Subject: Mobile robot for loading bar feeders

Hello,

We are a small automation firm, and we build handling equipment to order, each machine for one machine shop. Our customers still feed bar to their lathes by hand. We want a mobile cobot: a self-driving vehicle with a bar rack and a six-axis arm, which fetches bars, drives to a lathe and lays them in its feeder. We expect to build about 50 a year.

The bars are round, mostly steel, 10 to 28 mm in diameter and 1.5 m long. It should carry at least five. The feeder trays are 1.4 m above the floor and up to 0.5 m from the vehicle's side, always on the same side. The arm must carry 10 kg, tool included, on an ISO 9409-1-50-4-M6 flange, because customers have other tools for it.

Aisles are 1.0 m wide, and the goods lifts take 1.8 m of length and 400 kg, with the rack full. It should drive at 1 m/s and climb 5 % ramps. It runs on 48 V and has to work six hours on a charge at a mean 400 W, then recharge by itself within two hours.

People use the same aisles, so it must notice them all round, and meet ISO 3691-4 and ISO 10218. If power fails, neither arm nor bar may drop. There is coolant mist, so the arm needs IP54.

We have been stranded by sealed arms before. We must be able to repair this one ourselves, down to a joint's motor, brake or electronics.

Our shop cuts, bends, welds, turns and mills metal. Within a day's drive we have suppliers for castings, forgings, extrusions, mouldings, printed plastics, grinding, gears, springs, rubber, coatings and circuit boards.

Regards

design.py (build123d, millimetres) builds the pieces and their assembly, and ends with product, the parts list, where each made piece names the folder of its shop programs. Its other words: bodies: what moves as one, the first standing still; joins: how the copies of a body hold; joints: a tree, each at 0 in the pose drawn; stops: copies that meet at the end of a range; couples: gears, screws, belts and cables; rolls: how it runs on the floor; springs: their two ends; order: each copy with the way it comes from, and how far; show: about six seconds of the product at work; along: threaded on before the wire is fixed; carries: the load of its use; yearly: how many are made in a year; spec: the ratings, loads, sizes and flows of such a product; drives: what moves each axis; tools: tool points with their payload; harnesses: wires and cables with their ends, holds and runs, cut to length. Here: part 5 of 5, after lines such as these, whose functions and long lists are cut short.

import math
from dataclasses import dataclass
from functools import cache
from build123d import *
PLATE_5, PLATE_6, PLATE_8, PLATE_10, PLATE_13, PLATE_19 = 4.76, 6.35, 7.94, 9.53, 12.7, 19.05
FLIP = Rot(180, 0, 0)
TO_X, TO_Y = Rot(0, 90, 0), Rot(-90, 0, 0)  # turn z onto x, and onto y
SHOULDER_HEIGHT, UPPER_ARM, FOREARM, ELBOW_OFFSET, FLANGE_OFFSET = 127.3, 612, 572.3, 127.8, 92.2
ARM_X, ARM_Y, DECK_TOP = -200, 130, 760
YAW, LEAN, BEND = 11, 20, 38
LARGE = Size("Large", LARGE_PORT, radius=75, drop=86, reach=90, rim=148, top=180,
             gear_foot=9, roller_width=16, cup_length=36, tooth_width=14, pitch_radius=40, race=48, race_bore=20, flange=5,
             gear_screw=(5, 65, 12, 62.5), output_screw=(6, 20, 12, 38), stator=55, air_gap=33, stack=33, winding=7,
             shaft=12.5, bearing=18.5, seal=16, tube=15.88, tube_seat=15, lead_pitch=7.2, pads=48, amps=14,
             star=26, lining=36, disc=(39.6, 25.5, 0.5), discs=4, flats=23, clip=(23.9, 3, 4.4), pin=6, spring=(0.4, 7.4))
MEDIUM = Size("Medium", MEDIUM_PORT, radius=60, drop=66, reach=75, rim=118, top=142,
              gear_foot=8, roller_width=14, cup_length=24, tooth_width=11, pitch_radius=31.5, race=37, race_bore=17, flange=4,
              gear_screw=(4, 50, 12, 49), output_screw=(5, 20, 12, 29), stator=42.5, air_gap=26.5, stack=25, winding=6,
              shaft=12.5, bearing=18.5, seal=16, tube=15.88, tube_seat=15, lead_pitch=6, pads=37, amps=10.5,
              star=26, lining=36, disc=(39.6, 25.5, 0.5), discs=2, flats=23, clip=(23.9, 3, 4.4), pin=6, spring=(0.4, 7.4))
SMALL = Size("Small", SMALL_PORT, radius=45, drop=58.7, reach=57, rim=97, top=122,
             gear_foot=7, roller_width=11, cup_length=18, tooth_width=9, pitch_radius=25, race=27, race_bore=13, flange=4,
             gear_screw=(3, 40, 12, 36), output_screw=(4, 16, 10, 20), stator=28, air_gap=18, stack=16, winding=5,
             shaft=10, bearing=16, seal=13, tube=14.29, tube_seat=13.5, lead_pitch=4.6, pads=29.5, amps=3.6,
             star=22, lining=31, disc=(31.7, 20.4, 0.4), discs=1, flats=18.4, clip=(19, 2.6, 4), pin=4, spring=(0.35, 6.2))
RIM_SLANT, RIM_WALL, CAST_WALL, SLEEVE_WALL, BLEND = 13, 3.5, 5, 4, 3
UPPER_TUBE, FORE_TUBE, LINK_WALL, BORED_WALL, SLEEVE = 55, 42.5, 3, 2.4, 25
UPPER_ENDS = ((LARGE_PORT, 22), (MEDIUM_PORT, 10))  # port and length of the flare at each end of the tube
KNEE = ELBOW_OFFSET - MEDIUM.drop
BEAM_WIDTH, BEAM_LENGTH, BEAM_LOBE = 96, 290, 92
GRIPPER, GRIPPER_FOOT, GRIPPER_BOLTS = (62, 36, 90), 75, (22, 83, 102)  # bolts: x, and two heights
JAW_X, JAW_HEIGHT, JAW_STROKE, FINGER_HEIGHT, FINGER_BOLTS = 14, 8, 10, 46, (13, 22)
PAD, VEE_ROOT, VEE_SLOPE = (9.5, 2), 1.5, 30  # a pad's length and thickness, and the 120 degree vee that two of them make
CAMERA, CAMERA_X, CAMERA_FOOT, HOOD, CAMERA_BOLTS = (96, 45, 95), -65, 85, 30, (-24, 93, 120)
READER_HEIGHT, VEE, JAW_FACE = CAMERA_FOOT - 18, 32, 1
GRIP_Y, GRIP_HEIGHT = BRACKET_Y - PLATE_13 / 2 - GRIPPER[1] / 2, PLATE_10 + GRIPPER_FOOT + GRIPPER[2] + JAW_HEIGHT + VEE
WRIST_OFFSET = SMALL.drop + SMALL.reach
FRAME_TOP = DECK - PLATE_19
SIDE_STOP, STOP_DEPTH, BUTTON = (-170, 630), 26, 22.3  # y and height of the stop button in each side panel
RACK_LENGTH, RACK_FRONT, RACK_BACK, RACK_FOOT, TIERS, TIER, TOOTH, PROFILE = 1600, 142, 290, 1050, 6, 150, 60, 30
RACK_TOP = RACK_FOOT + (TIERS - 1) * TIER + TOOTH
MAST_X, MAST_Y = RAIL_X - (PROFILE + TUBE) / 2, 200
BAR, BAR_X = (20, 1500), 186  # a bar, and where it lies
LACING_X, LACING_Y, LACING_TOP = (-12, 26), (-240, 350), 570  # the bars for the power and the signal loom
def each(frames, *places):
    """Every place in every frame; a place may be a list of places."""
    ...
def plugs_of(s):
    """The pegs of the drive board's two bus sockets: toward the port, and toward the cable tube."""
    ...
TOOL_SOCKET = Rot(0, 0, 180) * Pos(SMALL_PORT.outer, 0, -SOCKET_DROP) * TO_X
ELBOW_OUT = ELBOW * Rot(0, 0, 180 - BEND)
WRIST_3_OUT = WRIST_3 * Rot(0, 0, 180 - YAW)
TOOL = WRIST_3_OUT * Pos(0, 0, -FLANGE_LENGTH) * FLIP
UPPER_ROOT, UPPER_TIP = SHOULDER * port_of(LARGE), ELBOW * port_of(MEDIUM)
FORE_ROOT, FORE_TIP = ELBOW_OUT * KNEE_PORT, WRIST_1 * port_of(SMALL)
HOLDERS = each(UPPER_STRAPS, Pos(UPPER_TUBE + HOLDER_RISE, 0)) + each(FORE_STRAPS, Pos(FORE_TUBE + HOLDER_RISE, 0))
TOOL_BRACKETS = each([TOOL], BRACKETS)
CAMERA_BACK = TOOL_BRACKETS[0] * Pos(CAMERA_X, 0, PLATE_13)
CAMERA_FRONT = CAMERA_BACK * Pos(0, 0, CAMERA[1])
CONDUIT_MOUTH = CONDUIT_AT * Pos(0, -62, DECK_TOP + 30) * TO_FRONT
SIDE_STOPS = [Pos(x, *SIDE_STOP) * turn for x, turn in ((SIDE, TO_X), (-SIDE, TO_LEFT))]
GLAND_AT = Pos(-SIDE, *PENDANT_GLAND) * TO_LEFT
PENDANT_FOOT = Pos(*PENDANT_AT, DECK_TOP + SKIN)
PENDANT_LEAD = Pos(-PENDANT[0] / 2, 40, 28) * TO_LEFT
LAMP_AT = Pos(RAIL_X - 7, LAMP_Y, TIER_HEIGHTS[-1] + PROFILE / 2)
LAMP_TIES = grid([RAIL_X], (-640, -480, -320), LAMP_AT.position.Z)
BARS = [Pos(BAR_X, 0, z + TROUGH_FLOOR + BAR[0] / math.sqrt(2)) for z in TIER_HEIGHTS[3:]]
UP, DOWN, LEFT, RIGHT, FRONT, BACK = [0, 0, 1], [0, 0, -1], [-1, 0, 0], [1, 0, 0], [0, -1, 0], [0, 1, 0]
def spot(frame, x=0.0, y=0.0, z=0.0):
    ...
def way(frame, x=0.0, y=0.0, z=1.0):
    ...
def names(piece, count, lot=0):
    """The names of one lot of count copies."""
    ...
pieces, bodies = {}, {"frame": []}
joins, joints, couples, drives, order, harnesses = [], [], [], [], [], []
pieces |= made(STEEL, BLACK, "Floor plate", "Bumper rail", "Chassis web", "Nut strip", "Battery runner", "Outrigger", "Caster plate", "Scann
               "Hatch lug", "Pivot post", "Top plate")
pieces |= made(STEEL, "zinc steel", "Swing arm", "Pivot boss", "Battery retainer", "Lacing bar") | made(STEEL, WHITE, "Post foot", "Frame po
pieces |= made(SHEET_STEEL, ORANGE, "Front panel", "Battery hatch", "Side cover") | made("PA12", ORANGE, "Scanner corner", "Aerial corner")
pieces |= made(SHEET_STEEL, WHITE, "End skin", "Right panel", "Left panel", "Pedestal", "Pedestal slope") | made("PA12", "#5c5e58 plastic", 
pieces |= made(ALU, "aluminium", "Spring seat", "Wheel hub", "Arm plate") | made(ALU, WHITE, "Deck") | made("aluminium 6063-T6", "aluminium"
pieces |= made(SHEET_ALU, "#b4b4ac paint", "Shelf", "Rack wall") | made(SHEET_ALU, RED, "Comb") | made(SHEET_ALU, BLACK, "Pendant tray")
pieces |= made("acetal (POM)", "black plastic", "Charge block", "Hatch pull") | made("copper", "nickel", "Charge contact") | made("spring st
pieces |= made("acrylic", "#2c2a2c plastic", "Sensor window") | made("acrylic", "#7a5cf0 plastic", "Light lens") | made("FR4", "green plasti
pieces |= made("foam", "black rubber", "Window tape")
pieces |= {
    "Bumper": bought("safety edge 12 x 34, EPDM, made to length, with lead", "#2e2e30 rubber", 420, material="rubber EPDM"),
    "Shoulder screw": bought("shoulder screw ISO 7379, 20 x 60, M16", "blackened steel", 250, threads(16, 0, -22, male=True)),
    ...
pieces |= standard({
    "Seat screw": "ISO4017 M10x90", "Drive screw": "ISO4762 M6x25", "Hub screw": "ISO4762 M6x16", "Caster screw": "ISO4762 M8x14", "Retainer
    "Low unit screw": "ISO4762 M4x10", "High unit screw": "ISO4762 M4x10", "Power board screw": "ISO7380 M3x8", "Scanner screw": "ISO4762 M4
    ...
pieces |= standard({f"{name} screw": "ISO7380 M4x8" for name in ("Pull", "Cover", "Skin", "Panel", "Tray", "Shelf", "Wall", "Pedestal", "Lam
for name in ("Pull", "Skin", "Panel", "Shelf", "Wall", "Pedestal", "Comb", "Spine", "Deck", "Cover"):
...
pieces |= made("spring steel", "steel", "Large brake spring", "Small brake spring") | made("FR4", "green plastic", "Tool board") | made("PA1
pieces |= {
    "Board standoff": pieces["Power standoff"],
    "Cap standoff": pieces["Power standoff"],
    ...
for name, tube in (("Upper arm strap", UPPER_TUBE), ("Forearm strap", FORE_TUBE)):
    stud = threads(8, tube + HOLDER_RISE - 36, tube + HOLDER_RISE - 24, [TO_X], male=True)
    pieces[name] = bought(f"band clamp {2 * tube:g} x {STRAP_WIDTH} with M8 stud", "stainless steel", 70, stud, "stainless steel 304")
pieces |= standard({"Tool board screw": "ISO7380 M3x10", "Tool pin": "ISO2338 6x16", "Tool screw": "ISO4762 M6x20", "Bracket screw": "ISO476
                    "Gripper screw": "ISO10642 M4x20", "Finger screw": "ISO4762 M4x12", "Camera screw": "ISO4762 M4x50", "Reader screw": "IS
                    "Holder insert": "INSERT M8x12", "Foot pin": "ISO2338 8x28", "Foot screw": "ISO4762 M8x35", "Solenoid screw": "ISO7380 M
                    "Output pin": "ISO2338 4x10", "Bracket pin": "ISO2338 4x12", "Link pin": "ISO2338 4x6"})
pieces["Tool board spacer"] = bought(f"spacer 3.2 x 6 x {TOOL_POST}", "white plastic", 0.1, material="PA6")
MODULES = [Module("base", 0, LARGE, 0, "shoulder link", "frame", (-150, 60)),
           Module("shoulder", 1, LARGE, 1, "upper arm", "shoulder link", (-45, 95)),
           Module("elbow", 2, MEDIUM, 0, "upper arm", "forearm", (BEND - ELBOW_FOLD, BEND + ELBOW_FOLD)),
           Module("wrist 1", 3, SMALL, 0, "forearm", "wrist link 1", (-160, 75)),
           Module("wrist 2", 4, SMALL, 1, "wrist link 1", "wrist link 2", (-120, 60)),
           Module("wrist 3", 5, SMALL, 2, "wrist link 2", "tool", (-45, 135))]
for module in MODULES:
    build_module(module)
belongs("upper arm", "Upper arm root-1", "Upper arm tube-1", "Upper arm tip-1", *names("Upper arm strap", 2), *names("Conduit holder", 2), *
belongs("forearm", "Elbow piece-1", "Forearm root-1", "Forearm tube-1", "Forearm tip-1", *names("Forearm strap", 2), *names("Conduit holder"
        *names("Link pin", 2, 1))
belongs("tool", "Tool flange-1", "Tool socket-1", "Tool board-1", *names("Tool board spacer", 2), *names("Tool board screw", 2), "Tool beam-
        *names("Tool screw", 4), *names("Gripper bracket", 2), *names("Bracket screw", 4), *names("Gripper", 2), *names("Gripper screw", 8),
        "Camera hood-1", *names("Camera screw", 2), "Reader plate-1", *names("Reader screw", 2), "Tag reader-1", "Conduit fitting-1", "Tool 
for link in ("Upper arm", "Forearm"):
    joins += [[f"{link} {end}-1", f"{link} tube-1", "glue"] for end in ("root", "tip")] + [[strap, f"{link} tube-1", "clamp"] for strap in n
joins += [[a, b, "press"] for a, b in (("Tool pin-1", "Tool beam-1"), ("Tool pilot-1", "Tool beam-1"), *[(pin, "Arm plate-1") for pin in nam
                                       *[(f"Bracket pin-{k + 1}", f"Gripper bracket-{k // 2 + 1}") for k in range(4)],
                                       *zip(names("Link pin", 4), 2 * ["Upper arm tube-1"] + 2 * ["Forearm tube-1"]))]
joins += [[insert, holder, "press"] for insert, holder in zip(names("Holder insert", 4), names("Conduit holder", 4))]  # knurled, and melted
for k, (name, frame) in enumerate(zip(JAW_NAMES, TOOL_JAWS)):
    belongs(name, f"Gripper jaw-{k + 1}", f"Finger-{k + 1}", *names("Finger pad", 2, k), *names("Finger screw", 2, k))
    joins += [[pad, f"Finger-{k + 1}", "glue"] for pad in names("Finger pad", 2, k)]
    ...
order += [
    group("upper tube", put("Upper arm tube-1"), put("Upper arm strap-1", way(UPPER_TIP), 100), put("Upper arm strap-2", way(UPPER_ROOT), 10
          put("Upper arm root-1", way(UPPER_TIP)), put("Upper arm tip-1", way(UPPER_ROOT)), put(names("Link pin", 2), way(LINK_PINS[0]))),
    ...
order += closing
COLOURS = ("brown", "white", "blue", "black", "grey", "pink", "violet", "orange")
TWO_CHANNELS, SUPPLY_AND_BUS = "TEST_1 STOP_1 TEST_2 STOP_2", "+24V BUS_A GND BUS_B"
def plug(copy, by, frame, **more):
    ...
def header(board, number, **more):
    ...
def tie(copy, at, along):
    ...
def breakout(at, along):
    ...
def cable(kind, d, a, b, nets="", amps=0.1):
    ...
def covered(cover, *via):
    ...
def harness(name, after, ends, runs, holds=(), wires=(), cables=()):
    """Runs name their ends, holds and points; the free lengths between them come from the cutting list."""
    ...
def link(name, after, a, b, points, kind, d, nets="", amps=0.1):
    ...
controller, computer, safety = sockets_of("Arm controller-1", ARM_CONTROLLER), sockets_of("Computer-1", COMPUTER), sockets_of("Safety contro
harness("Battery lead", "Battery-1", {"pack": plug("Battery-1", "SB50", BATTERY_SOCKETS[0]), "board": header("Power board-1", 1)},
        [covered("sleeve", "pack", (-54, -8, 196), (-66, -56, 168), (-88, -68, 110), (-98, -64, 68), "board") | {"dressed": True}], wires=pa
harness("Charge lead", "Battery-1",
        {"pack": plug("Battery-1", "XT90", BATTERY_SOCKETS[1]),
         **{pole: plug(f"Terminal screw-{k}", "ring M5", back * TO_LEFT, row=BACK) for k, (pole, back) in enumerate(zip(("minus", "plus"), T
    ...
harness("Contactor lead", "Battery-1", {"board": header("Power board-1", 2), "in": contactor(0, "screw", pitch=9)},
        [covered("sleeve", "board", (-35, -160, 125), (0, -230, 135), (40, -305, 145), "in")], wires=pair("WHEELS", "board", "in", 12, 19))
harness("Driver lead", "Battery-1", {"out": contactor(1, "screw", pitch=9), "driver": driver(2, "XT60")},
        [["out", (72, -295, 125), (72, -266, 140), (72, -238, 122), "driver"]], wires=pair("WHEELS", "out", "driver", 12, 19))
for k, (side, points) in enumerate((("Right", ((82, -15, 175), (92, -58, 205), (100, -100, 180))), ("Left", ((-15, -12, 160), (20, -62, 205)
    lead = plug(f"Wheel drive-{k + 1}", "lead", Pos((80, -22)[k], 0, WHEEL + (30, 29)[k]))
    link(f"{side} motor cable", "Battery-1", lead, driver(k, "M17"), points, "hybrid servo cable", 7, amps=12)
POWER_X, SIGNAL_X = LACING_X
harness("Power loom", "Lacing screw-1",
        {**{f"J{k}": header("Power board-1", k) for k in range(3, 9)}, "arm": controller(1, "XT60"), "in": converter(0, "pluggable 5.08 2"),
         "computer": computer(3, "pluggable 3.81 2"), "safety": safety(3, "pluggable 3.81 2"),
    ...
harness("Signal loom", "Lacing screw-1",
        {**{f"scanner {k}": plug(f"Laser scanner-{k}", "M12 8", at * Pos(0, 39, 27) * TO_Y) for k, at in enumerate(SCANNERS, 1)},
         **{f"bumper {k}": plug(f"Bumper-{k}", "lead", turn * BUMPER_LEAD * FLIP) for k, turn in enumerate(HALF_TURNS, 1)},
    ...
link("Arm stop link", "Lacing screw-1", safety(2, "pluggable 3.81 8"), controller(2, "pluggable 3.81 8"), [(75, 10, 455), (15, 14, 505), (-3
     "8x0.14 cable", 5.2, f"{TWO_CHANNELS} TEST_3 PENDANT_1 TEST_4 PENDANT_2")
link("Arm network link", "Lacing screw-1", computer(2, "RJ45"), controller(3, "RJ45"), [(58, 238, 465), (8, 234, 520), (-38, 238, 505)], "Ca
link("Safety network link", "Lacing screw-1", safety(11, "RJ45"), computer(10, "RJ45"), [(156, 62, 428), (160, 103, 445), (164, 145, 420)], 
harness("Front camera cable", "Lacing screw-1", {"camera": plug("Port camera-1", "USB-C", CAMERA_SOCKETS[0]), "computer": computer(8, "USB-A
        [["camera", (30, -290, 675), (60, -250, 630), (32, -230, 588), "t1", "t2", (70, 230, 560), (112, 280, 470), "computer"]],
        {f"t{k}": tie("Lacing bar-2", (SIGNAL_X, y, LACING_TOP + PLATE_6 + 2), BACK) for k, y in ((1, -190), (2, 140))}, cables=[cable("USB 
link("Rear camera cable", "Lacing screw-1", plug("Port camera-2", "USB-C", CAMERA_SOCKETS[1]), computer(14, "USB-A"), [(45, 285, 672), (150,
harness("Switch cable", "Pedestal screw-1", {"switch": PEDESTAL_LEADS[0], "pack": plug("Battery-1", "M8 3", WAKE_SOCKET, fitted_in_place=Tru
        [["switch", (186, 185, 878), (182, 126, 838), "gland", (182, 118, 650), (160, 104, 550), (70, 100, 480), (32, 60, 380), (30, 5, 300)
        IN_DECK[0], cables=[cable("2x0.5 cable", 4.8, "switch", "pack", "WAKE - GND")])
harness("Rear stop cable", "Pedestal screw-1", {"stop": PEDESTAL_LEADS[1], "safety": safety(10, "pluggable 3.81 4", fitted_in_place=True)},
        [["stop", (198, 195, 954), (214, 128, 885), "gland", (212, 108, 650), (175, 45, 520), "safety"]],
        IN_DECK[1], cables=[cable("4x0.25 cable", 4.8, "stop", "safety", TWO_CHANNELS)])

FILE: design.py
harness("Lamp cable", "Tie mount-1", {"lamp": plug("Lamp base-1", "lead", LAMP_AT * Pos(0, 23, 12) * TO_Y), "safety": safety(8, "pluggable 3.81 2", fitted_in_place=True)},
        [["lamp", "t1", "t2", "t3"],
         covered("sleeve", "t3", (255, -250, RACK_TOP + 7), (242, -212, RACK_TOP + 11), (MAST_X, -MAST_Y, RACK_TOP - 30),
                 (MAST_X, -MAST_Y, DECK_TOP + 20), (MAST_X, -MAST_Y, FRAME_TOP - 20), (236, -206, 620), (216, -140, 520), (168, -76, 450), "safety")],
        {f"t{k}": tie(f"Tie mount-{k}", spot(at, z=7.2), BACK) for k, at in enumerate(LAMP_TIES, 1)}, cables=[cable("2x0.25 cable", 4.2, "lamp", "safety", "GND LAMP")])
SIDE_STOP_LEADS = [plug(f"Stop button-{k}", "lead", at * Pos(0, 0, -STOP_DEPTH - 40) * FLIP) for k, at in enumerate(SIDE_STOPS, 2)]
link("Right stop cable", "@right panel", SIDE_STOP_LEADS[0], safety(12, "pluggable 3.81 4"), [(175, -172, 620), (135, -165, 540), (152, -112, 450)], "4x0.25 cable", 4.8, TWO_CHANNELS)
harness("Left stop cable", "@left panel", {"stop": SIDE_STOP_LEADS[1], "safety": safety(13, "pluggable 3.81 4")},
        [["stop", (-170, -180, 610), (-115, -200, 545), (-45, -200, 585), "t1", "t2", (40, -8, 588), (78, -15, 565), (90, -75, 490), "safety"]],
        {"t1": tie("Lacing bar-1", (POWER_X, -130, LACING_TOP + PLATE_6 + 2.5), BACK), "t2": tie("Lacing bar-2", (SIGNAL_X, -45, LACING_TOP + PLATE_6 + 2.5), BACK)},
        cables=[cable("4x0.25 cable", 4.8, "stop", "safety", TWO_CHANNELS)])
harness("Pendant cable", "@left panel", {"pendant": plug("Pendant-1", "lead", PENDANT_FOOT * PENDANT_LEAD * Pos(0, 0, 14)), "arm": controller(4, "M12 8", fitted_in_place=True)},
        [["pendant", (-372, -235, 750), (-435, -150, 540), (-425, -70, 410), (-378, -28, 358), "gland", (-248, -20, 375), (-235, -20, 490), (-195, -20, 545), (-155, -20, 520), "arm"]],
        {"gland": {"by": "Pendant gland-1", "at": spot(GLAND_AT, z=12), "along": RIGHT}},
        cables=[cable("8x0.34 cable", 7.8, "pendant", "arm", f"+12V GND BUS_A BUS_B {TWO_CHANNELS}", 0.8)])


def to_tube(m):
    """From the drive board's second socket over the board, and down the cable tube."""
    s, y = m.size, plugs_of(m.size)[1].position.Y
    return [spot(m.frame, *p) for p in ((0.45 * y, y - 0.5, s.board + 5.5), (0.8 * y, 0.7 * y, s.board + 7), (0.85 * y, 0.3 * y, s.tube_top + 5), (9, 1, s.tube_top + 9), (0, 0, s.tube_top - 4), (0, 0, s.iron), (0, 0, 0))]


def to_port(m):
    """From the drive board's first socket over its edge, down the motor's sleeve, and out of the port."""
    s, y, gap = m.size, plugs_of(m.size)[0].position.Y, m.size.stator + SLEEVE_WALL + 4
    return [spot(m.frame, *p) for p in ((s.board_edge - 8, 0.8 * y, s.board + 6), (gap, 0.5 * y, s.board - 4), (gap + 2, 0, s.drop + 14), (s.reach - 8, 0, s.drop + 1))]


def bus(name, after, a, b, points, amps, holds=(), supply="+48V"):
    """One length of the arm's chain: two wires share each pole's current, so that all of it bears what the breaker passes. Its housing at a goes on after threading."""
    sizes = {"+48V": "AWG20 red", "GND": "AWG20 black", "BUS_A": "AWG26 white", "BUS_B": "AWG26 blue"}
    harness(name, after, {"a": {**a, "fitted_in_place": True}, "b": b}, [covered("twisted", "a", *points, "b")], holds,
            wires=[[net.replace("+48V", supply), f"a.{pin}", f"b.{pin}", f"{sizes[net]} silicone", 0.05 if "BUS" in net else amps / 2]
                   for pin, net in enumerate("+48V +48V BUS_A GND GND BUS_B".split(), 1)])


def taped(copy, frame, flare):
    """To the inside of a sleeve of the upper arm."""
    return {"by": "tape", "on": copy, "at": spot(frame, 7.9 - UPPER_TUBE, 0, flare + SLEEVE - 6), "along": way(UPPER_TIP)}


base, shoulder, elbow, wrist_1, wrist_2, wrist_3 = MODULES
port_of_board, tube_of_board = (lambda m: header(m.one("drive board"), 1)), (lambda m: header(m.one("drive board"), 2))
bus("Base bus", "@base", tube_of_board(base), controller(0, "Mini-Fit 2x3"), [*to_tube(base), (ARM_X, ARM_Y, FRAME_TOP - 30)], 10)
bus("Shoulder bus", "@shoulder", tube_of_board(shoulder), port_of_board(base), to_tube(shoulder) + to_port(base)[::-1], 10)
bus("Upper arm bus", "@upper tube", port_of_board(elbow) | {"after": "@elbow"}, port_of_board(shoulder), [*to_port(elbow), "tip", "root", *to_port(shoulder)[::-1]], 10,
    {"tip": taped("Upper arm tip-1", UPPER_TIP, UPPER_ENDS[1][1]), "root": taped("Upper arm root-1", UPPER_ROOT, UPPER_ENDS[0][1])})

bus("Forearm bus", "@wrist 1", tube_of_board(elbow), port_of_board(wrist_1),
    [*to_tube(elbow), spot(ELBOW_OUT, 15, 0, 18 - KNEE), spot(FORE_ROOT), *to_port(wrist_1)[::-1]], 10)
bus("Wrist 1 bus", "@wrist 2", tube_of_board(wrist_1), port_of_board(wrist_2), to_tube(wrist_1) + to_port(wrist_2)[::-1], 6.8)
bus("Wrist 2 bus", "@wrist 3", tube_of_board(wrist_2), port_of_board(wrist_3), to_tube(wrist_2) + to_port(wrist_3)[::-1], 3.6)
bus("Tool bus", "Tool board screw-1", tube_of_board(wrist_3) | {"after": "@flange"}, header("Tool board-1", 1),
    [*to_tube(wrist_3), *[spot(WRIST_3_OUT, *p) for p in ((5, -4, -9), (18, -2, -12), (18, 9, -13))]], 0.4, supply="+48V>FEED")
harness("Tool socket lead", "Tool board-1", {"board": header("Tool board-1", 2, fitted_in_place=True), "socket": plug("Tool socket-1", "lead", WRIST_3_OUT * TOOL_SOCKET * Pos(0, 0, -6) * FLIP, pitch=1.2)},
        [["board", "socket"]], wires=[[net, f"board.{pin}", f"socket.{pin}", f"AWG26 {colour} silicone", 0.6] for pin, (net, colour) in enumerate(zip(("+24V", "GND", "BUS_A", "BUS_B"), COLOURS), 1)])
for m in MODULES:
    s = m.size
    gauge, bow = {LARGE: 14, MEDIUM: 16, SMALL: 22}[s], 0.9 * s.lead_pitch
    leads = plug(m.one("stator"), "lead", m.frame * Pos(s.lead_radius, 0, s.iron + s.stack + s.winding) * Rot(0, 0, 90), pitch=s.lead_pitch)
    over_edge = [spot(m.frame, x, 0, s.board + z) for x, z in ((s.lead_radius + 2, -14), (s.board_edge + bow - 1, -3), (s.board_edge + bow, bow + 4), (s.pads + bow, 2 * bow + 4))]
    harness(f"{m.name.capitalize()} motor leads", f"@{m.name} board", {"motor": leads, "board": header(m.one("drive board"), 3, out=way(m.frame))}, [["motor", *over_edge, "board"]],
            wires=[[phase, f"motor.{pin}", f"board.{pin}", f"AWG{gauge} {colour} PTFE", s.amps] for pin, (phase, colour) in enumerate(zip("UVW", COLOURS), 1)])

on_tool = lambda *points: [spot(TOOL, *p) for p in points]
GRIPPER_SOCKETS = each(TOOL_BRACKETS, Pos(0, GRIPPER_FOOT + 15, -GRIPPER[1]) * FLIP)
harness("Tool conduit", "@holder 4",
        {"a5": controller(5, "M8 4"), "a6": controller(6, "M8 4"), "c4": computer(4, "RJ45", fitted_in_place=True), "c9": computer(9, "M8 4"),
         **{f"gripper {k}": plug(f"Gripper-{k}", "M8 4", at) for k, at in enumerate(GRIPPER_SOCKETS, 1)},
         "camera": plug("Tool camera-1", "M12 8", CAMERA_BACK * Pos(10, CAMERA_FOOT + 20) * FLIP, fitted_in_place=True),
         "reader": plug("Tag reader-1", "lead", CAMERA_FRONT * Pos(0, READER_HEIGHT, PLATE_5 - 12) * FLIP)},
        [["a5", (-80, 190, 560), (-35, 270, 635), "below"], ["a6", (-82, 212, 550), (-35, 278, 630), "below"],
         ["c4", (62, 318, 520), (25, 305, 620), "below"], ["c9", (110, 290, 480), (70, 215, 555), (34, 212, 582), "bar", (10, 295, 610), "below"],
         ["below", (-10, 310, 755), (-10, 300, 782), "deck"],
         covered("conduit 16", "deck", (15, 130, 775), (32, -50, 773), (-5, -150, 775), (-85, -140, 780), (-110, -65, 785), (-75, 0, 805), (-60, -30, 860), (-140, -58, 970), "h1", "h2",
                 (-322, 20, 1420), (-322, 130, 1410), (-322, 250, 1440), (-322, 290, 1510), (-322, 230, 1570), (-315, 140, 1530), "h3", "h4",
                 (-232, 70, 1790), (-222, -20, 1880), (-165, -120, 1915), (-80, -150, 1910), (-55, -70, 1960), "tool"),
         ["tool", *on_tool((88, 4, 40), (55, 12, 90), (12, -15, 100)), "gripper 1"], ["tool", *on_tool((88, -4, 40), (55, -12, 84), (12, 15, 98)), "gripper 2"],
         ["tool", *on_tool((88, 6, 55), (40, 15, 114), (-25, -10, 118), (-52, -60, 115)), "camera"],
         ["tool", *on_tool((82, -6, 36), (30, -25, 46), (-40, -60, 58), (-64, -125, 75)), "reader"]],
        {"bar": tie("Lacing bar-2", (SIGNAL_X, 250, LACING_TOP + PLATE_6 + 2), BACK), "below": breakout((-10, 308, 700), UP),
         "deck": {"by": "Deck fitting-1", "at": spot(CONDUIT_MOUTH, z=-15), "along": FRONT},
         **{f"h{k}": {"by": f"Conduit holder-{k}", "at": spot(at), "along": way(at)} for k, at in enumerate(HOLDERS, 1)},
         "tool": {"by": "Conduit fitting-1", "at": spot(TOOL, BEAM_LOBE, 0, -20), "along": UP}},
        cables=[cable("4x0.25 robot cable", 4.6, "a5", "gripper 1", SUPPLY_AND_BUS, 0.8), cable("4x0.25 robot cable", 4.6, "a6", "gripper 2", SUPPLY_AND_BUS, 0.8),
                cable("Cat6 robot cable", 6, "c4", "camera", amps=0.2), cable("4x0.14 robot cable", 3.6, "c9", "reader", SUPPLY_AND_BUS)])


# ---------------------------------------------------------------- The show
def holding(lift, swing=0, short=0):
    turn = 90 - 180 * max(0, swing - 6) / (BAR_SWING - 6)
    bar = Pos(way(BAR_WAY, z=lift)) * BAR_CENTRE * Rot(0, -swing, 0) * BAR_CENTRE.inverse() * BARS[0]
    wrist = (Pos(bar.position) * Rot(0, turn, 0) * Pos(-WRIST_OFFSET, 0, -FLANGE_OFFSET - GRIP_HEIGHT - short)).position
    x, z = wrist.X - ARM_X, wrist.Z - DECK_TOP - SHOULDER_HEIGHT
    bend = math.acos((x * x + z * z - UPPER_ARM ** 2 - FOREARM ** 2) / (2 * UPPER_ARM * FOREARM))
    lean = math.degrees(math.atan2(FOREARM * math.sin(bend), UPPER_ARM + FOREARM * math.cos(bend)) - math.atan2(x, z)) - LEAN
    fold = BEND - math.degrees(bend)
    return {"base": YAW, "shoulder": round(lean, 3), "elbow": round(fold, 3), "wrist 1": round(turn + lean + fold, 3), "wrist 2": 0, "wrist 3": YAW}


def jaws(opening):
    return {"front grip": opening, "rear grip": opening}


ON_BAR = round(BAR[0] / 2 / math.cos(math.radians(VEE_SLOPE)) - JAW_X - VEE_ROOT, 2)

show = [{"move": {"roll": 500}, "seconds": 1}, {"move": {"base": -25, "shoulder": 10, "wrist 1": -50, "wrist 2": -40, "wrist 3": -30}, "seconds": 0.8},
        {"move": holding(0, short=160) | jaws(JAW_STROKE), "seconds": 1.2}, *[{"move": holding(0, short=short), "seconds": 0.12, "steady": True} for short in range(120, -1, -40)],
        {"move": jaws(ON_BAR), "seconds": 0.3}, *[{"move": holding(lift) | {"bar.slide": lift}, "seconds": 0.05, "steady": True} for lift in range(10, BAR_LIFT + 1, 10)],
        *[{"move": holding(BAR_LIFT, k / 2) | {"bar.turn": k / 2}, "seconds": 0.03, "steady": True} for k in range(1, 2 * BAR_SWING + 1)]]

product = {
    "name": "Mobile cobot that loads bar feeders",
    "yearly": 50,
    "pieces": pieces,
    "bodies": bodies,
    "joins": joins,
    "joints": joints,
    "stops": stops,
    "springs": springs,
    "couples": couples,
    "drives": drives,
    "rolls": {"along": FRONT, "wheels": wheels},
    "tools": [{"on": "Tool flange-1", "at": spot(TOOL), "payload_kg": 10}],
    "harnesses": harnesses,
    "order": order,
    "show": show,
    "carries": [{"on": names("Shelf", TIERS), "newtons": 430}],  # a steel bar of 28 x 1500 in each trough
    "spec": {"grams": 250000, "volts": 48, "watts": 400, "run_hours": 6, "mates": [["Tool flange-1", "PCD 50"]]},
}
